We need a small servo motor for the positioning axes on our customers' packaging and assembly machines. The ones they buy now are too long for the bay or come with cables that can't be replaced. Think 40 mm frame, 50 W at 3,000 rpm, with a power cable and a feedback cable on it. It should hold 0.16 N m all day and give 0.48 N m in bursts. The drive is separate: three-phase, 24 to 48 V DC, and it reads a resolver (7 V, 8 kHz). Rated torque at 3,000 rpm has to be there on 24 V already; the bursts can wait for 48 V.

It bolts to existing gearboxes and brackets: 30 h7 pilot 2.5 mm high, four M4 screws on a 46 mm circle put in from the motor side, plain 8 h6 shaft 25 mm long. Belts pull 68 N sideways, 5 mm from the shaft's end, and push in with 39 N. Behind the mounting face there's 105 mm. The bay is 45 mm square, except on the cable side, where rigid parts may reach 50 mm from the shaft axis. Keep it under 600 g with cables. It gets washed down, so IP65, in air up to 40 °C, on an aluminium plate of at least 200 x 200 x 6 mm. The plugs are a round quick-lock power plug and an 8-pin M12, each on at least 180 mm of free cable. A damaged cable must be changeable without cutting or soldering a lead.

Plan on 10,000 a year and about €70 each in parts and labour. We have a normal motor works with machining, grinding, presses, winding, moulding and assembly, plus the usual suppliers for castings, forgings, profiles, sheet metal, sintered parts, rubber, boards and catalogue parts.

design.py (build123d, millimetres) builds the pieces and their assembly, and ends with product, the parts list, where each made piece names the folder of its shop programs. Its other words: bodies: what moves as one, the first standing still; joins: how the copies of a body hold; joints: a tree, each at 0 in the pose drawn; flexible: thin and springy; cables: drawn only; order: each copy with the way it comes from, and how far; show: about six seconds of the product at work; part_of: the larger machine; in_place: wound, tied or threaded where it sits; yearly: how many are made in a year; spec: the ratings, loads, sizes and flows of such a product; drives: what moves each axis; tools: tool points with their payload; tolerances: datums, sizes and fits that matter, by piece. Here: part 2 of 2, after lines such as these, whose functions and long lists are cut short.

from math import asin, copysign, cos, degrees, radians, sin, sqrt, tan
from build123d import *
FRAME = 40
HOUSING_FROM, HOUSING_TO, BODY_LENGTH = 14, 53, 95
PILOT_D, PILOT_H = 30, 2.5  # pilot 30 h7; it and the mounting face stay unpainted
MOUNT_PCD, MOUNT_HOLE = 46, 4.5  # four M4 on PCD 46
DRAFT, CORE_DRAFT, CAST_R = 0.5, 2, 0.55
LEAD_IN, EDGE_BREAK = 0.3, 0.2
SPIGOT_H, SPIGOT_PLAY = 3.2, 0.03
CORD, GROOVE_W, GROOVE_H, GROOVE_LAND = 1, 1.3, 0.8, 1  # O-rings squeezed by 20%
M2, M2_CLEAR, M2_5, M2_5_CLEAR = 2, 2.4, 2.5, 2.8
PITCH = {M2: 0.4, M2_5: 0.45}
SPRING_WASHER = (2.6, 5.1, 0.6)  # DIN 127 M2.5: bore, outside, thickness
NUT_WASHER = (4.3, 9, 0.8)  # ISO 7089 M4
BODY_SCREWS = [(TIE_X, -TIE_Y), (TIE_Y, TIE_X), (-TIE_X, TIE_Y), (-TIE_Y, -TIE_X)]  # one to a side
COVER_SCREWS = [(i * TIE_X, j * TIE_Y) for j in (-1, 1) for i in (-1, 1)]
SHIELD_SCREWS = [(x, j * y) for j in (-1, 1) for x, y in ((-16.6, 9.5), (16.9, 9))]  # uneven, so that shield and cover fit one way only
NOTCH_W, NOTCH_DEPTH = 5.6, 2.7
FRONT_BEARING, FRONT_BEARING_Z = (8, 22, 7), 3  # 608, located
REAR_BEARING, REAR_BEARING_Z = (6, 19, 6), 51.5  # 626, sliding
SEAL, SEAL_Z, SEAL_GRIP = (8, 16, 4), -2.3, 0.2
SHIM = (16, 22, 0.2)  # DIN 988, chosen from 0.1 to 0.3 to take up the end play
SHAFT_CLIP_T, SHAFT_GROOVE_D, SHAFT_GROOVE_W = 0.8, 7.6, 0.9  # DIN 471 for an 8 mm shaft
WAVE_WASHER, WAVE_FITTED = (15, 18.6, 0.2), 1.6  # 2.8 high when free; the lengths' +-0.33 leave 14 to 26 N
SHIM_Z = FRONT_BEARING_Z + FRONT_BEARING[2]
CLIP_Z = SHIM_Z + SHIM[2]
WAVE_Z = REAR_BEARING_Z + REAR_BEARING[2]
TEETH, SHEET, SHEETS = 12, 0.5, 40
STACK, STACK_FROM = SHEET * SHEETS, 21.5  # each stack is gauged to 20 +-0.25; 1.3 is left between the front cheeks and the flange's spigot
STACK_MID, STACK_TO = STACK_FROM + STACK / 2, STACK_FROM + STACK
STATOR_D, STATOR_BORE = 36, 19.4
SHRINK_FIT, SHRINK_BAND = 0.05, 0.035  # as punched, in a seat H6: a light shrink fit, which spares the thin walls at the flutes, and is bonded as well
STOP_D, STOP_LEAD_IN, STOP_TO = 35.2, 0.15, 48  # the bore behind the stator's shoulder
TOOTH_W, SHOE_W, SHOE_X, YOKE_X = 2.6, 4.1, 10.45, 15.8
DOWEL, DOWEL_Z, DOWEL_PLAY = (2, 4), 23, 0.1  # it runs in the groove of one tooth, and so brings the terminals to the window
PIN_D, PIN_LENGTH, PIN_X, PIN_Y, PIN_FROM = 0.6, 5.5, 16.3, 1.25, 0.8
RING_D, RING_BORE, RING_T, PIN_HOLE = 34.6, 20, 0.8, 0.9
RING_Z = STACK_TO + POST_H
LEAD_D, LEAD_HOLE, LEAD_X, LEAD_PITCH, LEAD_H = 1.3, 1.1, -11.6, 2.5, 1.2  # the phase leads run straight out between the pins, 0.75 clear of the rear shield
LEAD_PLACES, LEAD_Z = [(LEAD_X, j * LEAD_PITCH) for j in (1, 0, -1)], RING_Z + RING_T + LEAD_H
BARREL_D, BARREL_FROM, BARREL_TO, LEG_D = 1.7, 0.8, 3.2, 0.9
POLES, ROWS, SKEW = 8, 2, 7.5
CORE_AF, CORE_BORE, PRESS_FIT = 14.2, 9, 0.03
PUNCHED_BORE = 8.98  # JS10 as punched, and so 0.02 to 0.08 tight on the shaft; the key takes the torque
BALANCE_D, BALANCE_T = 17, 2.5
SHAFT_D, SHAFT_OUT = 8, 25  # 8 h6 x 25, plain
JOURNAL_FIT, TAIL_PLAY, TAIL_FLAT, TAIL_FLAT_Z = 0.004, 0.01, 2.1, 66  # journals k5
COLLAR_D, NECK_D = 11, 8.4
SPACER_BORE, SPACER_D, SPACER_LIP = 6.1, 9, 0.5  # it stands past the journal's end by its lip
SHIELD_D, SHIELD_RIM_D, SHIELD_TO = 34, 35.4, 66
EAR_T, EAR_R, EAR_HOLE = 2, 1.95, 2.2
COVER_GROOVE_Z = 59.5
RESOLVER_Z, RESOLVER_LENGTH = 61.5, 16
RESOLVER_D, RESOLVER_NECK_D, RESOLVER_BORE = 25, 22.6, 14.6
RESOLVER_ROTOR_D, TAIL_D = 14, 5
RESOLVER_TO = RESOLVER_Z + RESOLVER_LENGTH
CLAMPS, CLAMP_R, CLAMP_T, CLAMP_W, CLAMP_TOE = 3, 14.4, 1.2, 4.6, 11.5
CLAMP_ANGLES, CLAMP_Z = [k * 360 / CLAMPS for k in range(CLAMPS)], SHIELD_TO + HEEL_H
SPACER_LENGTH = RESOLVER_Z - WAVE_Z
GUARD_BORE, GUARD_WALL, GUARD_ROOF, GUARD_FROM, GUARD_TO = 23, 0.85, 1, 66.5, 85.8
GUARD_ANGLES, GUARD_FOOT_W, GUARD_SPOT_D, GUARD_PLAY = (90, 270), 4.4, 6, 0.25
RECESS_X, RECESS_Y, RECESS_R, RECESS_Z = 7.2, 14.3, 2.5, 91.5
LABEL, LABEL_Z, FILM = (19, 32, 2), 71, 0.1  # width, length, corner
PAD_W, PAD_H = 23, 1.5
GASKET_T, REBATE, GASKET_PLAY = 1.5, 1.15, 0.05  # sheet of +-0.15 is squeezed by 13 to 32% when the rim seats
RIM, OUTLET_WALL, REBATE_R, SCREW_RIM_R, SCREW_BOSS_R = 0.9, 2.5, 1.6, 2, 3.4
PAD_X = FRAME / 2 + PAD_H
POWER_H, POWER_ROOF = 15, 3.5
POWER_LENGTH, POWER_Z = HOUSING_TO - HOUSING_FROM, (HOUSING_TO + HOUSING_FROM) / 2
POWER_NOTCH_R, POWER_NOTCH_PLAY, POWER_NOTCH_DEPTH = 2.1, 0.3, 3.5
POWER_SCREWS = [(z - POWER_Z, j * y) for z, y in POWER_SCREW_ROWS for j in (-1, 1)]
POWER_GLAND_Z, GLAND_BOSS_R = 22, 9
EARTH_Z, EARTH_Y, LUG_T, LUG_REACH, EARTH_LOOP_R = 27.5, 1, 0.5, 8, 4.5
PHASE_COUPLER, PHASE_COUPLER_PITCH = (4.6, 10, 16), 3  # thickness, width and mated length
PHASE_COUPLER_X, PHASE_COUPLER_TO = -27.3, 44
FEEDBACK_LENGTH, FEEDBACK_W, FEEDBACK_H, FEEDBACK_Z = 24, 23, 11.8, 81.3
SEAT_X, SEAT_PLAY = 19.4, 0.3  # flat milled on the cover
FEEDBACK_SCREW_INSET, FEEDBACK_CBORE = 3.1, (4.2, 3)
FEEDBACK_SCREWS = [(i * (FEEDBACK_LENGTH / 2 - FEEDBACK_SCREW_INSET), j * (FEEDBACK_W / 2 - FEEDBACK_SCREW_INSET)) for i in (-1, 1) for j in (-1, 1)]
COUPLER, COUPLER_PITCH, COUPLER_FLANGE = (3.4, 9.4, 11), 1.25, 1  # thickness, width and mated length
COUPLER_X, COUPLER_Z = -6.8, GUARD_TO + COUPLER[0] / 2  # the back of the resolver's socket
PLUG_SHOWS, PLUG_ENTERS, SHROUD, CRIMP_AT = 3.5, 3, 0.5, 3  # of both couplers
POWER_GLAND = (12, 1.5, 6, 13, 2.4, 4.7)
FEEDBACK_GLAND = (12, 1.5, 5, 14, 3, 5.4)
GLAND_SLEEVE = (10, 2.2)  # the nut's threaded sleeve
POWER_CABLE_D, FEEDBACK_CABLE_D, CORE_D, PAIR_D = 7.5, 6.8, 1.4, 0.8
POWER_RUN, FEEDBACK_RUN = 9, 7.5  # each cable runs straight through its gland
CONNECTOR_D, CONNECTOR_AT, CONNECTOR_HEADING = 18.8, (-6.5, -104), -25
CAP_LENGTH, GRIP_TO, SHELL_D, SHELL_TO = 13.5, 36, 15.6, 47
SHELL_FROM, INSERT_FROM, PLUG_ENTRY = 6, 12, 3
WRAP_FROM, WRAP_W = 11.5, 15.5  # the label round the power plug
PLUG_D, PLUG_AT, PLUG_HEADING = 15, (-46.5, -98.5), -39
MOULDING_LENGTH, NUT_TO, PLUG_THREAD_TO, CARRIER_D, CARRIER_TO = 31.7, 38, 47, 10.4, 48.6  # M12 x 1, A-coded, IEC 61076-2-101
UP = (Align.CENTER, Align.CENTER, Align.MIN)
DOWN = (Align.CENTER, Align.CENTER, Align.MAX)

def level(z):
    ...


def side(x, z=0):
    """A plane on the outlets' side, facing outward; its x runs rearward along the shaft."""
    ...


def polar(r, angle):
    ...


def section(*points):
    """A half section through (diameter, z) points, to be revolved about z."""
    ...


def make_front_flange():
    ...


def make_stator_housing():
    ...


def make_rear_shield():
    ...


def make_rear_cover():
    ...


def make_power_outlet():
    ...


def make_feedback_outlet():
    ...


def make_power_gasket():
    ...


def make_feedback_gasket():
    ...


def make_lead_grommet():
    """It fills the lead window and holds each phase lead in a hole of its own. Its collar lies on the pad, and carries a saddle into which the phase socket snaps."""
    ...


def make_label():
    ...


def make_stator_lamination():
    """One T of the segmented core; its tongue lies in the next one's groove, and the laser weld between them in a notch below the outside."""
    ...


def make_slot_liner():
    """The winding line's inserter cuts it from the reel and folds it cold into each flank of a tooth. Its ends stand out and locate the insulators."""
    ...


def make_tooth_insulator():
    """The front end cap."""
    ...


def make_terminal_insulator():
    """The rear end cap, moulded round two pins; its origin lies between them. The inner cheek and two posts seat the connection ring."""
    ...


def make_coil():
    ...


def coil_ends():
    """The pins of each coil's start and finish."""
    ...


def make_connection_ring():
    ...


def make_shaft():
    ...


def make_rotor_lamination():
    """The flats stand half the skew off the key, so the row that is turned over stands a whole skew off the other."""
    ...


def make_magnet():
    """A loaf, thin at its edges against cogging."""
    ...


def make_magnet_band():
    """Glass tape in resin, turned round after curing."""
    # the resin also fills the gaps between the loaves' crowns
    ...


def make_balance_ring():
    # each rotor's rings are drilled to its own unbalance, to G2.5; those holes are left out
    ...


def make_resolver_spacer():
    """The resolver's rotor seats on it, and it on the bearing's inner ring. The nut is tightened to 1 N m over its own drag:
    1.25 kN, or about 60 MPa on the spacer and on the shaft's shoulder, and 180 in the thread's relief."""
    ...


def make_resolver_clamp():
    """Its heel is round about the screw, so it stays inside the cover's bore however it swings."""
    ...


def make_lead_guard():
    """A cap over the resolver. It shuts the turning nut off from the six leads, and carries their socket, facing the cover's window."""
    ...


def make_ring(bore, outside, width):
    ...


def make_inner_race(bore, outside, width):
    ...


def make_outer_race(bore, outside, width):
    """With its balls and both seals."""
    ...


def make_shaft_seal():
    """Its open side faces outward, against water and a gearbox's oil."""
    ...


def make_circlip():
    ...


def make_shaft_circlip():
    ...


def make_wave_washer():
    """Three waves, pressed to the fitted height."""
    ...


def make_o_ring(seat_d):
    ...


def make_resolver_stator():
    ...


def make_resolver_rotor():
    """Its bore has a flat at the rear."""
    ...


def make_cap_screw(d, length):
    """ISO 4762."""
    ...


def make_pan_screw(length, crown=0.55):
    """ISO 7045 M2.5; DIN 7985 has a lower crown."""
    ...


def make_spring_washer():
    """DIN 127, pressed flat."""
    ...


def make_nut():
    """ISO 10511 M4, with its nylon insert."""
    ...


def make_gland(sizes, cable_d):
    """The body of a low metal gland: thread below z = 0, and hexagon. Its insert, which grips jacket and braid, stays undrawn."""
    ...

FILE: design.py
def make_gland_nut(sizes, cable_d):
    """The domed nut, with six flats. It squeezes the insert through a slip ring, so the cable doesn't turn with it."""
    *_, flats, hex_h, height = sizes
    with BuildPart() as nut:
        with Locations(level(hex_h)):
            Cylinder(flats / 2 - 0.1, height - hex_h, align=UP)
        fillet(nut.edges().group_by(Axis.Z)[-1], 2.2)
        with BuildSketch():
            RegularPolygon(flats / 2 - 0.5, 6, major_radius=False, rotation=30)
        extrude(amount=height, mode=Mode.INTERSECT)
        with Locations(level(hex_h)):
            Cylinder(GLAND_SLEEVE[0] / 2, GLAND_SLEEVE[1], align=DOWN)
        Hole(cable_d / 2)
    return nut.part


def make_earth_lug():
    with BuildPart() as lug:
        with BuildSketch():
            Circle(2.6)
            Rectangle(LUG_REACH, 2.6, align=(Align.MAX, Align.CENTER))
            Circle(M2_5_CLEAR / 2, mode=Mode.SUBTRACT)
        extrude(amount=LUG_T)
        with BuildSketch(Plane.YZ.offset(-LUG_REACH)):
            with Locations((0, LUG_T + CORE_D / 2)):
                Circle(CORE_D / 2 + 0.4)
                Circle(CORE_D / 2 - 0.2, mode=Mode.SUBTRACT)
        extrude(amount=LUG_REACH / 2)
    return lug.part


def make_pin(d, length, lead_in):
    with BuildPart() as pin:
        Cylinder(d / 2, length, align=UP)
        chamfer(pin.edges().filter_by(GeomType.CIRCLE), lead_in)
    return pin.part


def make_terminal_pin():
    with BuildPart() as pin:
        Cylinder(PIN_D / 2, PIN_LENGTH, align=UP)
        chamfer(pin.edges().sort_by(Axis.Z)[-1], PIN_D / 3)
    return pin.part


def make_phase_terminal():
    """A leg through the board, and at right angles to it the barrel that is crimped on the lead."""
    with BuildPart() as terminal:
        with Locations(level(-RING_T)):
            Cylinder(LEG_D / 2, RING_T + LEAD_H + LEG_D / 3, align=UP)
        with Locations((0, 0, LEAD_H)):
            Box(BARREL_FROM, LEG_D / 2, LEG_D / 2, align=(Align.MAX, Align.CENTER, Align.CENTER))
        with Locations(side(BARREL_FROM, LEAD_H)):
            Cylinder(BARREL_D / 2, BARREL_TO - BARREL_FROM, align=UP)
        with Locations(side(BARREL_TO, LEAD_H)):
            Cylinder(LEAD_D / 2, BARREL_TO - 2 * BARREL_FROM, align=DOWN, mode=Mode.SUBTRACT)
    return terminal.part


def make_coupler_socket(sizes, flange=0):
    """Its leads enter at z = 0. The shroud has a slot for the plug's key."""
    thick, width, mated = sizes
    with BuildPart() as socket:
        Box(thick, width, mated - PLUG_SHOWS, align=UP)
        if flange:
            Box(thick, width + 2 * flange, flange, align=UP)
        with Locations(level(mated - PLUG_SHOWS)):
            Box(thick - 2 * SHROUD, width - 2 * SHROUD, PLUG_ENTERS, align=DOWN, mode=Mode.SUBTRACT)
            Box(thick, 2 * SHROUD, PLUG_ENTERS, align=(Align.MIN, Align.CENTER, Align.MAX), mode=Mode.SUBTRACT)
    return socket.part


def make_coupler_plug(sizes):
    thick, width, mated = sizes
    with BuildPart() as plug:
        with Locations(level(mated)):
            Box(thick - 2 * SHROUD, width - 2 * SHROUD, PLUG_SHOWS + PLUG_ENTERS, align=DOWN)
            Box(thick / 2, 2 * SHROUD, PLUG_SHOWS + PLUG_ENTERS, align=(Align.MIN, Align.CENTER, Align.MAX))
    return plug.part


def make_connector_cap():
    """The power connector's cable nut, with ten finger flats."""
    with BuildPart() as cap:
        revolve(section((POWER_CABLE_D, 0), (11, 0), (12, 1.5), (CONNECTOR_D - 2.6, 1.5), (CONNECTOR_D - 0.6, 2.3), (CONNECTOR_D, 3.5), (CONNECTOR_D, CAP_LENGTH),
                        (SHELL_D, CAP_LENGTH), (SHELL_D, SHELL_FROM), (POWER_CABLE_D, SHELL_FROM)), Axis.Z)
        with PolarLocations(CONNECTOR_D / 2, 10):
            Box(1.4, 3.4, 7.5, align=UP, mode=Mode.SUBTRACT)
    return cap.part


def make_connector_grip():
    """The orange locking sleeve, with six finger flats."""
    with BuildPart() as grip:
        revolve(section((SHELL_D, CAP_LENGTH), (CONNECTOR_D, CAP_LENGTH), (CONNECTOR_D, GRIP_TO - 1), (CONNECTOR_D - 1.4, GRIP_TO), (SHELL_D, GRIP_TO)), Axis.Z)
        with Locations(level(GRIP_TO - 7.5)):
            with PolarLocations(CONNECTOR_D / 2, 6, 30):
                Box(1, 6, 5.5, align=UP, mode=Mode.SUBTRACT)
    return grip.part


def make_connector_shell():
    """The metal shell, with three latch studs."""
    with BuildPart() as shell:
        revolve(section((POWER_CABLE_D, SHELL_FROM), (SHELL_D, SHELL_FROM), (SHELL_D, SHELL_TO - 0.6), (SHELL_D - 0.8, SHELL_TO), (SHELL_D - 2, SHELL_TO),
                        (SHELL_D - 2, INSERT_FROM), (POWER_CABLE_D, INSERT_FROM)), Axis.Z)
        with Locations(level(GRIP_TO + 2.5)):
            with PolarLocations(SHELL_D / 2, 3, 30):
                Box(1, 1.6, 1.6, align=UP)
    return shell.part


def make_connector_insert():
    """Keyed insert with pins for three phases and earth."""
    with BuildPart() as insert:
        with Locations(level(INSERT_FROM)):
            Cylinder(SHELL_D / 2 - 1, GRIP_TO - INSERT_FROM, align=UP)
        with Locations(level(GRIP_TO)):
            with PolarLocations(3.6, 4, 45):
                Cylinder(0.5, 8, align=UP)
            with Locations((SHELL_D / 2 - 2, 0)):
                Box(1.6, 1.6, 9, align=UP)
    return insert.part


def make_plug_moulding():
    """The M12 plug's overmoulded grip, with its collar for a conduit and two finger flats."""
    with BuildPart() as moulding:
        with BuildSketch(Plane.XZ):
            with BuildLine():
                Polyline((4.9, 8.7), (3.8, 8.7), (3.8, 3.5), (5.5, 3.5), (4.3, 0), (FEEDBACK_CABLE_D / 2, 0), (FEEDBACK_CABLE_D / 2, PLUG_ENTRY), (0, PLUG_ENTRY),
                         (0, MOULDING_LENGTH), (6.1, MOULDING_LENGTH))
                Spline((6.1, MOULDING_LENGTH), (5.9, 26), (5.9, 21.5), (6.6, 16.5), (5.9, 12.5), (4.9, 8.7))
            make_face()
        revolve(axis=Axis.Z)
        with Locations(*[(j * 6.4, 0, 15) for j in (-1, 1)]):
            Box(2, PLUG_D, 14.5, align=UP, mode=Mode.SUBTRACT)
    return moulding.part


def make_plug_nut():
    """The coupling screw: 13 mm hexagon, fluted grip and M12 x 1 thread."""
    knurl_from = MOULDING_LENGTH + 3
    crests = [point for z in range(NUT_TO + 1, PLUG_THREAD_TO) for point in ((11.1, z), (12, z + 0.4), (12, z + 0.6))]
    with BuildPart() as nut:
        with BuildSketch(level(MOULDING_LENGTH)):
            RegularPolygon(6.5, 6, major_radius=False, rotation=30)
        extrude(amount=3)
        with BuildSketch(level(knurl_from)):
            Circle(PLUG_D / 2)
            with PolarLocations(PLUG_D / 2 + 0.1, 20):
                Circle(0.45, mode=Mode.SUBTRACT)
        extrude(amount=NUT_TO - knurl_from)
        revolve(section((0, NUT_TO), (11.1, NUT_TO), *crests, (11.1, PLUG_THREAD_TO), (0, PLUG_THREAD_TO)), Axis.Z)
        Hole(CARRIER_D / 2, PLUG_THREAD_TO)
    return nut.part


def make_plug_carrier():
    """The red contact carrier, with eight pins and the A-coding key."""
    with BuildPart() as carrier:
        revolve(section((0, MOULDING_LENGTH), (CARRIER_D, MOULDING_LENGTH), (CARRIER_D, CARRIER_TO - 0.4), (CARRIER_D - 0.8, CARRIER_TO), (8.3, CARRIER_TO), (8.3, NUT_TO + 1), (0, NUT_TO + 1)), Axis.Z)
        with Locations(level(NUT_TO + 1)):
            Cylinder(0.4, 6.5, align=UP)
            with PolarLocations(2.75, 7, 180 / 7):
                Cylinder(0.4, 6.5, align=UP)
            with Locations((4.15, 0)):
                Cylinder(0.7, 8, align=UP)
    return carrier.part


# ---------------------------------------------------------------- assembly

MOTOR = Location((0, 0, FRAME / 2), (-90, 0, 0))
POWER_SEAT = MOTOR * side(PAD_X, POWER_Z).location
FEEDBACK_SEAT = MOTOR * side(SEAT_X, FEEDBACK_Z).location
POWER_GLAND_SEAT = POWER_SEAT * Pos(POWER_GLAND_Z - POWER_Z, 0, POWER_H) * Rot(0, 0, 30)
FEEDBACK_GLAND_SEAT = FEEDBACK_SEAT * Pos(0, 0, FEEDBACK_H)
FLANGE_O_RING_Z = HOUSING_FROM + SPIGOT_H - GROOVE_LAND - GROOVE_W / 2
SHIELD_O_RING_Z = [z + GROOVE_W / 2 for z in (HOUSING_TO - SPIGOT_H + GROOVE_LAND, COVER_GROOVE_Z)]
TOOTH_ANGLES = [k * 360 / TEETH for k in range(TEETH)]


def on_axis(z, angle=0, over=False):
    return MOTOR * Pos(0, 0, z) * Rot(0, 0, angle) * Rot(180 * over, 0, 0)


def on_floor(at, heading, d):
    return Plane(origin=(*at, d / 2), x_dir=(0, 0, 1), z_dir=(*polar(1, heading), 0)).location


CONNECTOR = on_floor(CONNECTOR_AT, CONNECTOR_HEADING, CONNECTOR_D + 2 * FILM)
PLUG = on_floor(PLUG_AT, PLUG_HEADING, PLUG_D)
COUPLER_SEAT = MOTOR * side(-COUPLER_X, COUPLER_Z).location
PHASE_COUPLER_SEAT = MOTOR * Location((PHASE_COUPLER_X, 0, PHASE_COUPLER_TO), (0, 180, 0))
RATING_PLATE = MOTOR * Plane.YZ.offset(FRAME / 2).location * Pos(0, POWER_Z)
COVER_FACE = MOTOR * Plane(origin=(0, -FRAME / 2, HOUSING_TO), x_dir=(1, 0, 0), z_dir=(0, -cos(radians(DRAFT)), sin(radians(DRAFT)))).location

if __name__ == "__main__":
    stator_lamination, rotor_lamination, liner = make_stator_lamination(), make_rotor_lamination(), make_slot_liner()
    insulator, coil, magnet, balance_ring = make_tooth_insulator(), make_coil(), make_magnet(), make_balance_ring()
    terminal_insulator, terminal_pin, phase_terminal = make_terminal_insulator(), make_terminal_pin(), make_phase_terminal()
    clamp, label, shield_o_ring = make_resolver_clamp(), make_label(), make_o_ring(SHIELD_D)
    body_screw, short_screw, feedback_screw = make_cap_screw(M2_5, 16), make_cap_screw(M2, 5), make_cap_screw(M2, 12)
    cover_screw, power_screw = make_pan_screw(45, 0.3), make_cap_screw(M2, 14)
    spring_washer = make_spring_washer()
    earth = POWER_SEAT * Pos(EARTH_Z - POWER_Z, EARTH_Y) * Rot(0, 0, 180)
    assembly = Compound(children=[
        MOTOR * make_stator_housing(),  # Stator housing-1
        MOTOR * make_front_flange(),  # Front flange-1
        MOTOR * make_rear_shield(),  # Rear shield-1
        MOTOR * make_rear_cover(),  # Rear cover-1
        *[on_axis(STACK_FROM + k * SHEET, angle) * stator_lamination for angle in TOOTH_ANGLES for k in range(SHEETS)],  # Stator lamination
        *[on_axis(STACK_MID, angle, over) * liner for angle in TOOTH_ANGLES for over in (False, True)],  # Slot liner
        *[on_axis(STACK_FROM, angle, True) * insulator for angle in TOOTH_ANGLES],  # Tooth insulator
        *[on_axis(STACK_TO, angle) * Pos(PIN_X, 0) * terminal_insulator for angle in TOOTH_ANGLES],  # Terminal insulator
        *[MOTOR * Pos(x, y, STACK_TO + PIN_FROM) * terminal_pin for ends in coil_ends() for x, y in ends],  # Terminal pin
        *[on_axis(STACK_MID, angle) * coil for angle in TOOTH_ANGLES],  # Coil
        on_axis(RING_Z) * make_connection_ring(),  # Connection ring-1
        *[MOTOR * Pos(x, y, RING_Z + RING_T) * phase_terminal for x, y in LEAD_PLACES],  # Phase terminal
        POWER_SEAT * Pos(DOWEL_Z - POWER_Z, 0, -DOWEL[1]) * make_pin(*DOWEL, 0.2),  # Stator dowel-1
        MOTOR * make_shaft(),  # Shaft-1
        *[on_axis(STACK_FROM + (k + 0.5) * SHEET, 0, k >= SHEETS / ROWS) * rotor_lamination for k in range(SHEETS)],  # Rotor lamination
        *[on_axis(STACK_FROM + row * STACK / ROWS, k * 360 / POLES + SKEW * (0.5 - row)) * magnet for row in range(ROWS) for k in range(POLES)],  # Magnet
        on_axis(STACK_FROM) * make_magnet_band(),  # Magnet band-1
        *[on_axis(z) * balance_ring for z in (STACK_FROM - BALANCE_T, STACK_TO)],  # Balance ring
        on_axis(FRONT_BEARING_Z) * make_outer_race(*FRONT_BEARING),  # Front bearing outer ring-1
        on_axis(FRONT_BEARING_Z) * make_inner_race(*FRONT_BEARING),  # Front bearing inner ring-1
        on_axis(REAR_BEARING_Z) * make_outer_race(*REAR_BEARING),  # Rear bearing outer ring-1
        on_axis(REAR_BEARING_Z) * make_inner_race(*REAR_BEARING),  # Rear bearing inner ring-1
        on_axis(SHIM_Z) * make_ring(*SHIM),  # Shim-1
        on_axis(CLIP_Z) * make_circlip(),  # Circlip-1
        on_axis(FRONT_BEARING_Z - SHAFT_CLIP_T) * make_shaft_circlip(),  # Shaft circlip-1
        on_axis(WAVE_Z) * make_wave_washer(),  # Wave washer-1
        on_axis(SEAL_Z + SEAL[2], over=True) * make_shaft_seal(),  # Shaft seal-1
        on_axis(FLANGE_O_RING_Z) * make_o_ring(STATOR_D),  # Flange O-ring-1
        *[on_axis(z) * shield_o_ring for z in SHIELD_O_RING_Z],  # Shield O-ring
        on_axis(WAVE_Z) * make_resolver_spacer(),  # Resolver spacer-1
        on_axis(RESOLVER_Z) * make_resolver_stator(),  # Resolver stator-1
        on_axis(RESOLVER_Z) * make_resolver_rotor(),  # Resolver rotor-1
        on_axis(RESOLVER_TO) * make_ring(*NUT_WASHER),  # Resolver washer-1
        on_axis(RESOLVER_TO + NUT_WASHER[2]) * make_nut(),  # Resolver nut-1
        *[on_axis(CLAMP_Z, angle) * Pos(CLAMP_R, 0) * clamp for angle in CLAMP_ANGLES],  # Resolver clamp
        *[on_axis(CLAMP_Z + CLAMP_T, angle) * Pos(CLAMP_R, 0) * short_screw for angle in CLAMP_ANGLES],  # Clamp screw, thread lock
        MOTOR * make_lead_guard(),  # Lead guard-1
        *[on_axis(CLAMP_Z + CLAMP_T, angle) * Pos(CLAMP_R, 0) * short_screw for angle in GUARD_ANGLES],  # Guard screw, thread lock
        *[MOTOR * Pos(x, y, HOUSING_TO + EAR_T) * short_screw for x, y in SHIELD_SCREWS],  # Shield screw, thread lock
        *[MOTOR * Location((x, y, NOTCH_DEPTH), (180, 0, 0)) * body_screw for x, y in BODY_SCREWS],  # Body screw, thread lock
        *[MOTOR * Pos(x, y, RECESS_Z) * spring_washer for x, y in COVER_SCREWS],  # Cover spring washer
        *[MOTOR * Pos(x, y, RECESS_Z + SPRING_WASHER[2]) * cover_screw for x, y in COVER_SCREWS],  # Cover screw
        POWER_SEAT * Pos(LEAD_Z - POWER_Z, 0) * make_lead_grommet(),  # Lead grommet-1
        earth * make_earth_lug(),  # Earth lug-1
        earth * Pos(0, 0, LUG_T) * spring_washer,  # Earth spring washer-1
        earth * Pos(0, 0, LUG_T + SPRING_WASHER[2]) * make_pan_screw(4),  # Earth screw-1
        PHASE_COUPLER_SEAT * make_coupler_socket(PHASE_COUPLER),  # Phase socket-1
        PHASE_COUPLER_SEAT * make_coupler_plug(PHASE_COUPLER),  # Phase plug-1
        POWER_SEAT * make_power_gasket(),  # Power gasket-1
        POWER_SEAT * make_power_outlet(),  # Power outlet-1
        *[POWER_SEAT * Pos(x, y, POWER_H - POWER_NOTCH_DEPTH) * power_screw for x, y in POWER_SCREWS],  # Power outlet screw, thread lock
        POWER_GLAND_SEAT * make_gland(POWER_GLAND, POWER_CABLE_D),  # Power gland-1
        POWER_GLAND_SEAT * make_gland_nut(POWER_GLAND, POWER_CABLE_D),  # Power gland nut-1
        COUPLER_SEAT * make_coupler_socket(COUPLER, COUPLER_FLANGE),  # Resolver socket-1
        COUPLER_SEAT * make_coupler_plug(COUPLER),  # Resolver plug-1
        FEEDBACK_SEAT * make_feedback_gasket(),  # Feedback gasket-1
        FEEDBACK_SEAT * make_feedback_outlet(),  # Feedback outlet-1
        *[FEEDBACK_SEAT * Pos(x, y, FEEDBACK_H - FEEDBACK_CBORE[1]) * feedback_screw for x, y in FEEDBACK_SCREWS],  # Feedback outlet screw, thread lock
        FEEDBACK_GLAND_SEAT * make_gland(FEEDBACK_GLAND, FEEDBACK_CABLE_D),  # Feedback gland-1
        FEEDBACK_GLAND_SEAT * make_gland_nut(FEEDBACK_GLAND, FEEDBACK_CABLE_D),  # Feedback gland nut-1
        COVER_FACE * Pos(0, LABEL_Z - HOUSING_TO) * label,  # Label-1
        RATING_PLATE * label,  # Label-2
        CONNECTOR * make_connector_cap(),  # Power connector cap-1
        CONNECTOR * make_connector_grip(),  # Power connector sleeve-1
        CONNECTOR * make_connector_shell(),  # Power connector shell-1
        CONNECTOR * make_connector_insert(),  # Power connector insert-1
        CONNECTOR * Pos(0, 0, WRAP_FROM) * make_ring(CONNECTOR_D, CONNECTOR_D + 2 * FILM, WRAP_W),  # Connector label-1
        PLUG * make_plug_moulding(),  # M12 plug grip-1
        PLUG * make_plug_nut(),  # M12 plug coupling-1
        PLUG * make_plug_carrier(),  # M12 plug insert-1
    ])


# ---------------------------------------------------------------- product

def copies(name, count, first=1):
    return [f"{name}-{k}" for k in range(first, first + count)]


def point(x, y, z):
    """A place in the motor's frame, in the product's."""
    return [x, z, FRAME / 2 - y]


def way(x, y, z):
    return [x, z, -y]


def lead(d, colour, *stations):
    """A lead inside the motor, through (place, direction) pairs in the motor's frame."""
    return {"d": d, "finish": f"{colour} plastic", "through": [["stator", point(*at), way(*along)] for at, along in stations]}


def pigtail(d, gland, run, path, plug, heading, entry):
    """A cable from inside its outlet, straight through the gland, along points, and into its plug."""
    start, end = point(*gland), list(plug.position + Vector(*polar(entry, heading)))
    places = [point(gland[0] - run, *gland[1:]), *path, list(plug.position)]
    middle = [["stator", list(at), list((Vector(after) - Vector(before)).normalized())] for before, at, after in zip(places, places[1:], places[2:])]
    return {"d": d, "finish": "#2c3036 rubber",
            "through": [["stator", start, [-1, 0, 0]], ["stator", places[0], [-1, 0, 0]], *middle, ["stator", end, [*polar(1, heading), 0]]]}


def put(names, direction, travel):
    return {"put": [names] if isinstance(names, str) else names, "from": list(direction), "travel": travel}


def stacked(sheets):
    return [{"put": sheets[:1]}, *[put(name, REAR, 5) for name in sheets[1:]]]


FRONT, REAR, LEFT = way(0, 0, -1), way(0, 0, 1), way(-1, 0, 0)
JACKET_END = -(PAD_X + POWER_H - POWER_GLAND[2] + 1.5)  # each cable's jacket ends inside its gland's thread, past the insert
FEEDBACK_INSIDE = -(SEAT_X + FEEDBACK_H - FEEDBACK_GLAND[2] + 1.5)
POWER_PATH = [(-53.5, 22.4, 19.5), (-68, 22.2, 17), (-82.5, 17, 14), (-94, 5, 11), (-99, -12.5, 8), (-94.5, -34.5, 6), (-82, -56, 5), (-61.5, -75, 5), (-47, -84.5, 6), (-25.5, -95, 8.5)]
FEEDBACK_PATH = [(-47.5, 77.3, 19.5), (-61.5, 70, 17), (-76, 59.5, 13), (-95, 41, 8), (-104.5, 27, 6), (-111.5, 5.5, 4), (-112, -13, 3.6), (-106, -34.5, 3.6), (-91.5, -56.5, 3.6), (-72, -77.5, 4.5)]
STACKS = [copies("Stator lamination", SHEETS, k * SHEETS + 1) for k in range(TEETH)]
CORE = copies("Rotor lamination", SHEETS)
CORE_ROWS = [CORE[:SHEETS // ROWS], CORE[SHEETS // ROWS:]]
PINS = [copies("Terminal pin", 2, 2 * k + 1) for k in range(TEETH)]
MAGNETS = copies("Magnet", ROWS * POLES)
PHASE_COLOURS = ("brown", "black", "grey")  # U, V, W
PAIR_COLOURS = ("#f2c4c4", "#f2eeb8", "red", "black", "yellow", "blue")  # excitation, cosine, sine
POWER_CONNECTOR = "round quick-lock power plug, 15 mm shell, 3 phases + PE, 48 V 14 A"
M12_PLUG = "M12 A-coded male plug, 8 pins, overmoulded, shielded"
RESOLVER = "frameless brushless resolver 25 x 16, bore 5 with flat, one speed, 7 V 8 kHz, ratio 0.5"
FRONT_BEARING_UNIT, REAR_BEARING_UNIT = "BEARING 608 C3, sealed", "BEARING 626 C3, sealed"  # clearance C3, for the k5 journals and the warm rotor
COUPLER_UNIT = "keyed wire-to-wire connector with panel flange, 6 ways, 1.25 mm pitch, 1 A"
PHASE_COUPLER_UNIT = "keyed wire-to-wire connector, 3 ways, 3 mm pitch, 12 A, 125 C"
POWER_GLAND_UNIT = "low EMC cable gland M12 x 1.5 for cable 6.5 to 8 mm, nickel-plated brass, IP68"
FEEDBACK_GLAND_UNIT = "low EMC cable gland M12 x 1.5 for cable 5 to 7 mm, nickel-plated brass, IP68"
BLACK = "#25292f paint"


def fit(d, z, size, **more):
    return {"at": [0, d / 2, z], "size": size, **more}


def held(d, z, place):
    return {"at": [0, d / 2, z], "place": place}


def gland_thread(sizes):
    return [{"male": True, "d": sizes[0], "pitch": sizes[1], "from": [0, 0, 0], "to": [0, 0, -sizes[2]]}]


def phase_leads(k):
    """The power cable's core into the phase plug, and the winding lead from the socket through the grommet into its terminal."""
    y, lead_y, bend = (1 - k) * PHASE_COUPLER_PITCH, LEAD_PLACES[k][1], LEAD_Z - PHASE_COUPLER_TO
    plug_back, straight = PHASE_COUPLER_TO - PHASE_COUPLER[2], lambda *zs: [((PHASE_COUPLER_X, y, z), (0, 0, 1)) for z in zs]
    return [lead(CORE_D, PHASE_COLOURS[k], ((JACKET_END, 0.65 * y, POWER_GLAND_Z + 1), (1, 0, 0)), *straight(plug_back, plug_back + CRIMP_AT)),
            lead(LEAD_D, PHASE_COLOURS[k], *straight(PHASE_COUPLER_TO - CRIMP_AT, PHASE_COUPLER_TO), ((PHASE_COUPLER_X + bend, lead_y, LEAD_Z), (1, 0, 0)),
                 ((LEAD_X - 2 * BARREL_FROM, lead_y, LEAD_Z), (1, 0, 0)))]


def earth_core():
    """It lies in a loop beside its lug, so that it is the last core to come taut."""
    x, end, r = -PAD_X - LUG_T - CORE_D / 2, EARTH_Z + LUG_REACH, EARTH_LOOP_R
    return lead(CORE_D, "#9ac832", ((JACKET_END, 0, POWER_GLAND_Z - 1.8), (1, 0, 0)), ((x - r, 0, POWER_GLAND_Z - 1.8), (1, 0, 0)), ((x, -2.4, POWER_GLAND_Z + 2.2), (0, -0.6, 1)),
                ((x, EARTH_Y - 2 * r, end), (0, 0, 1)), ((x, EARTH_Y - r, end + r), (0, 1, 0)), ((x, EARTH_Y, end), (0, 0, -1)))


def resolver_leads(k):
    """One of the resolver's six leads, up outside the guard's baffle and over its roof to the socket; and the feedback cable's core from the plug to the gland."""
    y, r = (k - 2.5) * COUPLER_PITCH, 3.5
    exit_x = sqrt((RESOLVER_NECK_D / 2 - 1.3) ** 2 - y * y)
    return [lead(PAIR_D, PAIR_COLOURS[k], ((exit_x, y, RESOLVER_TO), (0, 0, 1)), ((exit_x, y, GUARD_TO), (0, 0, 1)), ((exit_x - r, y, GUARD_TO + r), (-1, 0, 0)),
                 ((COUPLER_X, y, COUPLER_Z), (-1, 0, 0))),
            lead(PAIR_D, PAIR_COLOURS[k], ((COUPLER_X - COUPLER[2], y, COUPLER_Z), (-1, 0, 0)), ((FEEDBACK_INSIDE, 0.65 * y, FEEDBACK_Z + 1), (-1, 0, 0)))]


product = {
    "name": "Servo motor, 40 mm frame, 50 W, with resolver and pigtails",
    "yearly": 10000,
    "pieces": {
        "Stator housing": {"folder": "stator_housing", "material": "aluminium 6061-T6", "finish": BLACK},
        "Front flange": {"folder": "front_flange", "material": "aluminium A380", "finish": BLACK},
        "Rear shield": {"folder": "rear_shield", "material": "aluminium A380", "finish": "aluminium"},
        "Rear cover": {"folder": "rear_cover", "material": "aluminium A380", "finish": "#30343b paint"},
        "Power outlet": {"folder": "power_outlet", "material": "aluminium A380", "finish": BLACK},
        "Feedback outlet": {"folder": "feedback_outlet", "material": "aluminium A380", "finish": "#30343b paint"},
        "Power gasket": {"folder": "power_gasket", "material": "rubber NBR", "finish": "black rubber"},
        "Feedback gasket": {"folder": "feedback_gasket", "material": "rubber NBR", "finish": "black rubber"},
        "Lead grommet": {"folder": "lead_grommet", "material": "silicone", "finish": "black rubber"},
        "Label": {"folder": "label", "material": "PET", "finish": "#9aa3a8 plastic"},
        "Stator lamination": {"folder": "stator_lamination", "material": "electrical steel M400-50A", "finish": "steel"},
        "Tooth insulator": {"folder": "tooth_insulator", "material": "PPS-GF40", "finish": "#e6dcc0 plastic"},
        "Terminal insulator": {"folder": "terminal_insulator", "material": "PPS-GF40", "finish": "#e6dcc0 plastic"},
        "Coil": {"folder": "coil", "material": "copper", "finish": "copper", "flexible": True},  # limp wire while it is wound, rigid once impregnated
        "Connection ring": {"folder": "connection_ring", "material": "FR4", "finish": "green plastic"},
        "Shaft": {"folder": "shaft", "material": "steel C45", "finish": "steel"},
        "Rotor lamination": {"folder": "rotor_lamination", "material": "electrical steel M400-50A", "finish": "steel"},
        "Balance ring": {"folder": "balance_ring", "material": "brass C360", "finish": "brass"},
        "Resolver clamp": {"folder": "resolver_clamp", "material": "steel DC01", "finish": "zinc steel"},
        "Resolver spacer": {"folder": "resolver_spacer", "material": "brass C360", "finish": "brass"},
        "Lead guard": {"folder": "lead_guard", "material": "PA6-GF30", "finish": "black plastic"},
        "Slot liner": {"bought": "creased slot insulation strip, DMD laminate 0.18 x 7.6, class F 155 C", "finish": "white plastic", "material": "PET", "grams": 0.03, "flexible": True},
        "Terminal pin": {"bought": "round bobbin terminal pin 0.6 x 5.5, tinned phosphor bronze", "finish": "tin", "material": "phosphor bronze", "grams": 0.014},
        "Phase terminal": {"bought": "right-angle board-in crimp terminal, 0.5 mm2, 12 A, tinned brass", "finish": "tin", "material": "brass", "grams": 0.04},
        "Stator dowel": {"bought": "ISO2338 2x4"},
        "Magnet": {"bought": "NdFeB N42UH loaf magnet 10 x 5.4 x 2, nickel-plated", "finish": "nickel", "material": "NdFeB", "grams": 0.66},
        "Magnet band": {"bought": "resin-impregnated glass banding tape 0.2 x 20, class F", "finish": "#c9c08a plastic", "material": "glass fibre", "grams": 0.4},
        "Front bearing outer ring": {"bought": FRONT_BEARING_UNIT, "finish": "steel", "material": "steel"},
        "Front bearing inner ring": {"bought": FRONT_BEARING_UNIT, "finish": "steel", "material": "steel"},
        "Rear bearing outer ring": {"bought": REAR_BEARING_UNIT, "finish": "steel", "material": "steel"},
        "Rear bearing inner ring": {"bought": REAR_BEARING_UNIT, "finish": "steel", "material": "steel"},
        "Shim": {"bought": "shim ring DIN 988 16 x 22 x 0.2", "finish": "steel", "material": "steel", "grams": 0.3},
        "Circlip": {"bought": "internal circlip DIN 472 22 x 1", "finish": "blackened steel", "material": "spring steel", "grams": 1.1, "flexible": True},

        "Shaft circlip": {"bought": "external circlip DIN 471 8 x 0.8", "finish": "blackened steel", "material": "spring steel", "grams": 0.2, "flexible": True},
        "Wave washer": {"bought": "bearing preload wave washer 15 x 18.6 x 0.2, free height 2.8, 20 N at 1.6", "finish": "blackened steel", "material": "spring steel", "grams": 0.2, "flexible": True},
        "Shaft seal": {"bought": "radial shaft lip seal 8 x 16 x 4 NBR", "finish": "black rubber", "material": "rubber NBR", "grams": 1},
        "Flange O-ring": {"bought": "ORING 34x1"},
        "Shield O-ring": {"bought": "ORING 32x1"},
        "Resolver stator": {"bought": RESOLVER, "finish": "steel", "material": "steel", "grams": 24},
        "Resolver rotor": {"bought": RESOLVER, "finish": "steel", "material": "steel", "grams": 13},
        "Resolver washer": {"bought": "ISO7089 M4"},
        "Resolver nut": {"bought": "ISO10511 M4"},
        "Clamp screw, thread lock": {"bought": "ISO4762 M2x5"},
        "Guard screw, thread lock": {"bought": "ISO4762 M2x5"},
        "Shield screw, thread lock": {"bought": "ISO4762 M2x5"},
        "Body screw, thread lock": {"bought": "ISO4762 M2.5x16", "finish": "zinc steel"},
        "Cover screw": {"bought": "long pan head screw DIN 7985 M2.5 x 45", "finish": "zinc steel", "material": "steel", "grams": 1.7,
                        "threads": [{"male": True, "d": M2_5, "pitch": PITCH[M2_5], "from": [0, 0, 0], "to": [0, 0, -45]}]},
        "Earth screw": {"bought": "ISO7045 M2.5x4"},
        "Power outlet screw, thread lock": {"bought": "ISO4762 M2x14", "finish": "zinc steel"},
        "Feedback outlet screw, thread lock": {"bought": "ISO4762 M2x12"},
        "Cover spring washer": {"bought": "spring washer DIN 127 M2.5", "finish": "zinc steel", "material": "spring steel", "grams": 0.07},
        "Earth spring washer": {"bought": "spring washer DIN 127 M2.5", "finish": "zinc steel", "material": "spring steel", "grams": 0.07},
        "Earth lug": {"bought": "ring terminal M2.5, 0.5 mm2, tinned copper", "finish": "tin", "material": "copper", "grams": 0.21},
        "Phase socket": {"bought": PHASE_COUPLER_UNIT, "finish": "black plastic", "material": "PA6-GF30", "grams": 0.8},
        "Phase plug": {"bought": PHASE_COUPLER_UNIT, "finish": "black plastic", "material": "PA6-GF30", "grams": 0.5},
        "Resolver socket": {"bought": COUPLER_UNIT, "finish": "white plastic", "material": "PA6", "grams": 0.3},
        "Resolver plug": {"bought": COUPLER_UNIT, "finish": "white plastic", "material": "PA6", "grams": 0.2},
        "Power gland": {"bought": POWER_GLAND_UNIT, "finish": "nickel", "material": "brass", "grams": 4, "threads": gland_thread(POWER_GLAND)},
        "Power gland nut": {"bought": POWER_GLAND_UNIT, "finish": "nickel", "material": "brass", "grams": 1.8},
        "Feedback gland": {"bought": FEEDBACK_GLAND_UNIT, "finish": "nickel", "material": "brass", "grams": 5.3, "threads": gland_thread(FEEDBACK_GLAND)},
        "Feedback gland nut": {"bought": FEEDBACK_GLAND_UNIT, "finish": "nickel", "material": "brass", "grams": 2.5},
        "Power connector cap": {"bought": POWER_CONNECTOR, "finish": "#25292f plastic", "material": "PA6", "grams": 2.5},
        "Power connector sleeve": {"bought": POWER_CONNECTOR, "finish": "#ee7430 plastic", "material": "PA6", "grams": 2.5},
        "Power connector shell": {"bought": POWER_CONNECTOR, "finish": "nickel", "material": "zinc", "grams": 15},
        "Power connector insert": {"bought": POWER_CONNECTOR, "finish": "black plastic", "material": "PBT-GF30", "grams": 5},
        "Connector label": {"bought": "wrap-round cable label 15.5 x 60, white polyester", "finish": "white plastic", "material": "PET", "grams": 0.1},
        "M12 plug grip": {"bought": M12_PLUG, "finish": "#25292f plastic", "material": "TPU", "grams": 4},
        "M12 plug coupling": {"bought": M12_PLUG, "finish": "nickel", "material": "brass", "grams": 5.5},
        "M12 plug insert": {"bought": M12_PLUG, "finish": "#c81e3c plastic", "material": "PA6", "grams": 1.5},
    },
    "bodies": {
        "stator": ["Stator housing-1"],
        "rotor": ["Shaft-1", *CORE, *MAGNETS, "Magnet band-1", "Balance ring-1", "Balance ring-2", "Front bearing inner ring-1", "Rear bearing inner ring-1",
                  "Shaft circlip-1", "Resolver spacer-1", "Resolver rotor-1", "Resolver washer-1", "Resolver nut-1"],
    },
    "joins": [
        # the blanks stack up in the die's heated choke, where the strip's bonding varnish sets, and leave it as finished stacks
        *[[a, b, "glue"] for stack in (*STACKS, *CORE_ROWS) for a, b in zip(stack, stack[1:])],
        *[[STACKS[k - 1][SHEETS // 2], STACKS[k][SHEETS // 2], "weld"] for k in range(TEETH)],
        # stator and dowel go in with high-strength retaining compound for 180 C; it sets in the warm housing, and holds both when the motor is hot
        [STACKS[0][SHEETS // 2], "Stator housing-1", "press"],
        ["Stator dowel-1", "Stator housing-1", "press"],
        # the winder's chuck holds caps and liners until the coil does; the impregnating resin then bonds them all
        *[[f"{name}-{k + 1}", STACKS[k][end], "glue"] for k in range(TEETH) for name, end in (("Tooth insulator", 0), ("Terminal insulator", -1))],
        *[[f"Slot liner-{2 * k + 1 + flank}", STACKS[k][SHEETS // 2], "glue"] for k in range(TEETH) for flank in (0, 1)],
        *[[f"Coil-{k + 1}", f"Tooth insulator-{k + 1}", "glue"] for k in range(TEETH)],
        *[[f"Terminal insulator-{k + 1}", pin, "overmould"] for k in range(TEETH) for pin in PINS[k]],
        *[[pin, name, "solder"] for k in range(TEETH) for pin in PINS[k] for name in (f"Coil-{k + 1}", "Connection ring-1")],
        *[[name, "Connection ring-1", "solder"] for name in copies("Phase terminal", 3)],
        *[[name, "Shaft-1", "press"] for name in (*CORE, "Balance ring-1", "Balance ring-2", "Front bearing inner ring-1", "Rear bearing inner ring-1")],
        *[[name, CORE[k // POLES * SHEETS // ROWS + SHEETS // 4], "glue"] for k, name in enumerate(MAGNETS)],  # each is bonded to all twenty sheets of its row
        ["Magnet band-1", "Magnet-1", "tie"],  # wound round all sixteen and cured
        ["Shaft seal-1", "Front flange-1", "press"],
        ["Circlip-1", "Front flange-1", "snap"],
        ["Shaft circlip-1", "Shaft-1", "snap"],
        ["Lead grommet-1", "Stator housing-1", "press"],
        ["Phase socket-1", "Lead grommet-1", "snap"],
        ["Resolver socket-1", "Lead guard-1", "glue"],  # the cradle's grooves take the load; this keeps it down in them
        ["Power gasket-1", "Power outlet-1", "glue"],
        ["Feedback gasket-1", "Feedback outlet-1", "glue"],
        ["Label-1", "Rear cover-1", "glue"],
        ["Label-2", "Stator housing-1", "glue"],
        ["Connector label-1", "Power connector sleeve-1", "glue"],
    ],
    "joints": [{"name": "shaft", "type": "hinge", "on": "stator", "moves": "rotor", "at": point(0, 0, 0), "axis": FRONT}],
    # Four coils of 22 turns to a phase, in star: 72 uWb a tooth, less 3% for the skew, give 0.052 N m/A cold and 0.049 with the magnets at 85 C.
    # Seal, bearings and iron take 0.015 N m, so the shaft gives 0.16 N m warm at the rated 3.6 A, and 0.49 at the 11 A peak, saturation counted.
    # Line to line 0.86 ohm and 13.5 V peak at the rated 3000 rpm. 24 V gives rated torque there, 48 V peak torque and 5000 rpm.
    # The rating holds in air of 40 C, bolted to an aluminium plate 200 x 200 x 6: 21 W of copper loss, the case near 70 C and the winding near 90.
    # With no plate the winding reaches 135 C, within class F, but the drive is then set to 3 A, which keeps the NBR seals under 100 C.
    "drives": [{"joint": "shaft", "by": ["Coil-1", "Magnet-1"], "rated": 0.16, "peak": 0.48, "speed": 18000, "brake": False}],
    "tools": [{"on": "Shaft-1", "at": point(0, 0, -SHAFT_OUT / 2), "payload_kg": 7}],
    # Power: the external drive's three-phase bridge, 24 to 48 V DC, 3.6 A rated and 11 A peak. Power connector, cable 4 x 0.5 mm2 with braid,
    #   keyed phase coupler, PTFE winding leads, phase terminals, connection ring, terminal pins, coils. The fourth core goes to the earth lug, on bare metal of the housing.
    # Feedback: the drive's resolver input, excitation 7 V 8 kHz 50 mA, sine and cosine 3.5 V. M12 plug, three shielded pairs, keyed coupler, resolver.
    # There is no brake and no fan. Fuse, current limit, thermal model and emergency stop are in the drive.
    "cables": [
        pigtail(POWER_CABLE_D, (JACKET_END, 0, POWER_GLAND_Z), POWER_RUN, POWER_PATH, CONNECTOR, CONNECTOR_HEADING, INSERT_FROM),
        pigtail(FEEDBACK_CABLE_D, (FEEDBACK_INSIDE, 0, FEEDBACK_Z), FEEDBACK_RUN, FEEDBACK_PATH, PLUG, PLUG_HEADING, PLUG_ENTRY),
        *[cable for k in range(3) for cable in phase_leads(k)],
        earth_core(),
        *[cable for k in range(6) for cable in resolver_leads(k)],
    ],
    "order": [
        *[{"group": f"terminal {k + 1}", "steps": [{"put": PINS[k]}, put(f"Terminal insulator-{k + 1}", FRONT, 10)]} for k in range(TEETH)],  # in the mould
        *[{"group": f"tooth {k + 1}", "steps": [
            *stacked(STACKS[k]),
            *[put(f"Slot liner-{2 * k + 1 + flank}", way(*polar(1, TOOTH_ANGLES[k] + 90 + 180 * flank), 0), 10) for flank in (0, 1)],
            put(f"Tooth insulator-{k + 1}", FRONT, 15), put(f"@terminal {k + 1}", REAR, 15),
            {"put": [f"Coil-{k + 1}"], "in_place": "wound"}]} for k in range(TEETH)],
        {"group": "wound stator", "steps": [
            {"put": ["@tooth 1"]}, *[put(f"@tooth {k + 1}", REAR, 35) for k in range(1, TEETH)], put("Connection ring-1", REAR, 10)]},
        *[{"group": f"core row {k + 1}", "steps": stacked(row)} for k, row in enumerate(CORE_ROWS)],
        {"group": "rotor", "steps": [
            {"put": ["Shaft-1"]}, put("Balance ring-1", REAR, 70), put("@core row 1", REAR, 70), put("@core row 2", REAR, 70),  # the second row is turned over
            *[put(name, way(*polar(1, k % POLES * 360 / POLES + SKEW * (0.5 - k // POLES)), 0), 10) for k, name in enumerate(MAGNETS)],
            put("Balance ring-2", REAR, 50), {"put": ["Magnet band-1"], "in_place": "wound"},
            # once it is balanced: a sleeve presses on the inner ring, and the shaft's collar stands on the anvil
            put(["Rear bearing outer ring-1", "Rear bearing inner ring-1"], REAR, 40)]},
        {"group": "drive end", "steps": [
            {"put": ["Front flange-1"]}, put(["Front bearing outer ring-1", "Front bearing inner ring-1"], REAR, 20), put("Shim-1", REAR, 15), put("Circlip-1", REAR, 15),
            put("Flange O-ring-1", REAR, 10),
            put("@rotor", REAR, 50),  # pressed on the shaft's tail shoulder; a tube through the empty seal seat backs the front bearing's inner ring
            put("Shaft circlip-1", FRONT, 30), put("Shaft seal-1", FRONT, 30)]},
        {"group": "shield", "steps": [
            {"put": ["Rear shield-1"]}, put("Shield O-ring-1", FRONT, 10), put("Shield O-ring-2", REAR, 15), put("Wave washer-1", FRONT, 15)]},
        {"group": "power connector", "steps": [
            {"put": ["Power connector cap-1", "Power connector sleeve-1", "Power connector shell-1", "Power connector insert-1"]}, {"put": ["Connector label-1"], "in_place": "wound"}]},
        *[{"group": f"{name} pigtail", "steps": [
            {"put": [f"{name} outlet-1"]}, put(f"{name} gasket-1", (1, 0, 0), 10), put([f"{name} gland-1", f"{name} gland nut-1"], LEFT, 10)]} for name in ("Power", "Feedback")],
        {"put": ["Stator housing-1"]},
        put("Stator dowel-1", LEFT, 10),
        put("@wound stator", FRONT, 40),  # wetted with retaining compound, into the housing at 170 C, along the dowel, up to the shoulder
        put(copies("Phase terminal", 3), REAR, 15),  # each comes crimped on its lead, which goes out through the window; it is soldered from the open end
        put("Lead grommet-1", LEFT, 10),  # over the leads and their crimped contacts, which then click into the phase socket
        put("@drive end", FRONT, 75),
        put(copies("Body screw, thread lock", 4), FRONT, 25),
        put("@shield", REAR, 40),
        put(copies("Shield screw, thread lock", 4), REAR, 35),
        put("Resolver spacer-1", REAR, 30),
        put(["Resolver rotor-1", "Resolver stator-1"], REAR, 30),
        put("Resolver washer-1", REAR, 10),
        put("Resolver nut-1", REAR, 10),
        put(copies("Resolver clamp", CLAMPS), REAR, 20),
        put(copies("Clamp screw, thread lock", CLAMPS), REAR, 25),
        put("Lead guard-1", REAR, 25),  # once the resolver is zeroed
        put(copies("Guard screw, thread lock", 2), REAR, 25),
        put("Resolver socket-1", REAR, 10),
        put("Rear cover-1", REAR, 40),
        put(copies("Cover spring washer", 4), REAR, 10),
        put(copies("Cover screw", 4), REAR, 50),
        # Each outlet waits further up its cable, the gland's nut slack, while the cores are joined. It is slid home and screwed down, and the nut is tightened last.
        # A pigtail is changed the same way, without cutting a lead.
        put("Earth lug-1", LEFT, 10),
        put("Earth spring washer-1", LEFT, 10),
        put("Earth screw-1", LEFT, 10),
        put("Phase socket-1", LEFT, 10),
        put("Phase plug-1", FRONT, 10),
        put("@Power pigtail", LEFT, 20),
        put(copies("Power outlet screw, thread lock", 4), LEFT, 25),
        put("Resolver plug-1", LEFT, 20),
        put("@Feedback pigtail", LEFT, 15),
        put(copies("Feedback outlet screw, thread lock", 4), LEFT, 20),
        put("Label-1", (0, 0, 1), 10),
        put("Label-2", (1, 0, 0), 10),
        put("@power connector", (0, 0, 1), 30),  # both plugs come ready on their cables
        put(["M12 plug grip-1", "M12 plug coupling-1", "M12 plug insert-1"], (0, 0, 1), 30),
    ],
    "show": [{"move": {"shaft": 90}, "seconds": 1}, {"move": {"shaft": -180}, "seconds": 1.5}, {"move": {"shaft": 1440}, "seconds": 3.5, "steady": True}],
    "part_of": "positioning axis of a machine",
    # Spigots have 0.015 to 0.07 of play and the O-rings 0.18 to 0.25 of squeeze. The lengths from the front bearing to the resolver and the wave washer add up to +-0.33.
    "tolerances": {
        # js5 about the journals as drawn is k5
        "Shaft": {"general": "ISO 2768-fH", "datums": [[0, COLLAR_D / 2 - 0.5, SHIM_Z], [0, SHAFT_D / 2, FRONT_BEARING_Z + 3]],
                  "features": [fit(SHAFT_D, -SHAFT_OUT / 2, "h6", position=0.02, ra=0.4), fit(SHAFT_D, FRONT_BEARING_Z + 3, "js5", ra=0.4),
                               fit(CORE_BORE + PRESS_FIT, STACK_MID, "js6", position=0.02), fit(REAR_BEARING[0], REAR_BEARING_Z + 3, "js5", position=0.01, ra=0.4),
                               fit(TAIL_D - TAIL_PLAY, RESOLVER_Z + 2, "js6", position=0.01), held(NECK_D - 1, REAR_BEARING_Z, 0.05)]},
        "Front flange": {"general": "ISO 2768-mK", "datums": [[0, FRAME / 2 - 1, HOUSING_FROM], [0, FRONT_BEARING[1] / 2, FRONT_BEARING_Z + 3]],
                         "features": [fit(PILOT_D, -PILOT_H / 2, "h7", position=0.05), fit(FRONT_BEARING[1], FRONT_BEARING_Z + 3, "H7", ra=0.8),
                                      fit(STATOR_D - SPIGOT_PLAY, HOUSING_FROM + LEAD_IN, "js7", position=0.02), fit(SEAL[1], 0, "H8", position=0.05),
                                      fit(STATOR_D - 2 * GROOVE_H, FLANGE_O_RING_Z, "h9", position=0.03),
                                      held(FRONT_BEARING[1] - 2, FRONT_BEARING_Z, 0.05), held(STATOR_D - 2, HOUSING_FROM + SPIGOT_H, 0.1), held(FRAME - 4, 0, 0.1)]},
        "Stator housing": {"general": "ISO 2768-mK", "datums": [[0, FRAME / 2 - 1, HOUSING_FROM], [0, STATOR_D / 2, STACK_MID]],
                           "features": [fit(STATOR_D, STACK_MID, "H6"), fit(SHIELD_D, HOUSING_TO - 2, "H7", position=0.02), fit(STOP_D, RING_Z, "H11"),
                                        held(STATOR_D - 0.25, STACK_TO, 0.1), held(FRAME - 2, HOUSING_TO, 0.05),
                                        {"at": [1 - PAD_X, 0, DOWEL_Z], "d": DOWEL[0], "size": "H7"}]},
        "Rear shield": {"general": "ISO 2768-mK", "datums": [[0, SHIELD_RIM_D / 2 - 0.3, HOUSING_TO], [0, REAR_BEARING[1] / 2, REAR_BEARING_Z + 3]],
                        "features": [fit(REAR_BEARING[1], REAR_BEARING_Z + 3, "H7", ra=0.8), fit(RESOLVER_D, RESOLVER_Z + 2, "H7", position=0.02),
                                     *[fit(SHIELD_D - SPIGOT_PLAY, z, "js7", position=0.02) for z in (HOUSING_TO - LEAD_IN, RESOLVER_Z + 2)],
                                     *[fit(SHIELD_D - 2 * GROOVE_H, z, "h9", position=0.03) for z in SHIELD_O_RING_Z],
                                     held(REAR_BEARING[1] - 2, WAVE_Z + WAVE_FITTED, 0.05), held(RESOLVER_D - 1, RESOLVER_Z, 0.05)]},
        "Rear cover": {"general": "ISO 2768-mK", "datums": [[0, FRAME / 2 - 1, HOUSING_TO], [0, SHIELD_D / 2, RESOLVER_Z]], "features": [fit(SHIELD_D, RESOLVER_Z, "H8", ra=1.6)]},
        "Resolver spacer": {"general": "ISO 2768-fH", "datums": [[0, (SPACER_BORE + SPACER_D) / 4, 0]], "features": [held((SPACER_BORE + SPACER_D) / 2, SPACER_LENGTH, 0.03)]},
        "Balance ring": {"general": "ISO 2768-fH", "datums": [[0, BALANCE_D / 2 - 1, BALANCE_T]], "features": [fit(CORE_BORE, BALANCE_T / 2, "H7")]},
        # both laminations are used as they leave their carbide dies, and their fits have no play over the whole band
        "Rotor lamination": {"general": "ISO 2768-fH", "datums": [[0, CORE_AF / 2 - 1, SHEET / 2]], "features": [fit(PUNCHED_BORE, 0, "JS10")]},
        "Stator lamination": {"general": "ISO 2768-fH", "datums": [[YOKE_X, 0, 0]],
                              "features": [{"at": [*polar((STATOR_D + SHRINK_FIT) / 2, 90 / TEETH), SHEET / 2], "size": [-SHRINK_BAND, SHRINK_BAND]}]},
        **{name: {"general": "ISO 2768-mK", "datums": [[0, (width - RIM) / 2, 0]], "features": [held(width - RIM - OUTLET_WALL, REBATE, 0.03)]}
           for name, width in (("Power outlet", PAD_W), ("Feedback outlet", FEEDBACK_W))},
    },
    "spec": {"grams": 480, "volts": 48, "watts": 50, "ip": 65, "rpm": 3000, "mates": [["Front flange-1", f"PCD {MOUNT_PCD}"]],
             "loads": [{"on": "Shaft-1", "newtons": 68, "way": [0, 0, -1], "at": point(0, 0, 5 - SHAFT_OUT)},
                       {"on": "Shaft-1", "newtons": 39, "way": REAR, "at": point(0, 0, -SHAFT_OUT)}, {"joint": "shaft", "newton_metres": 0.48}]},
}
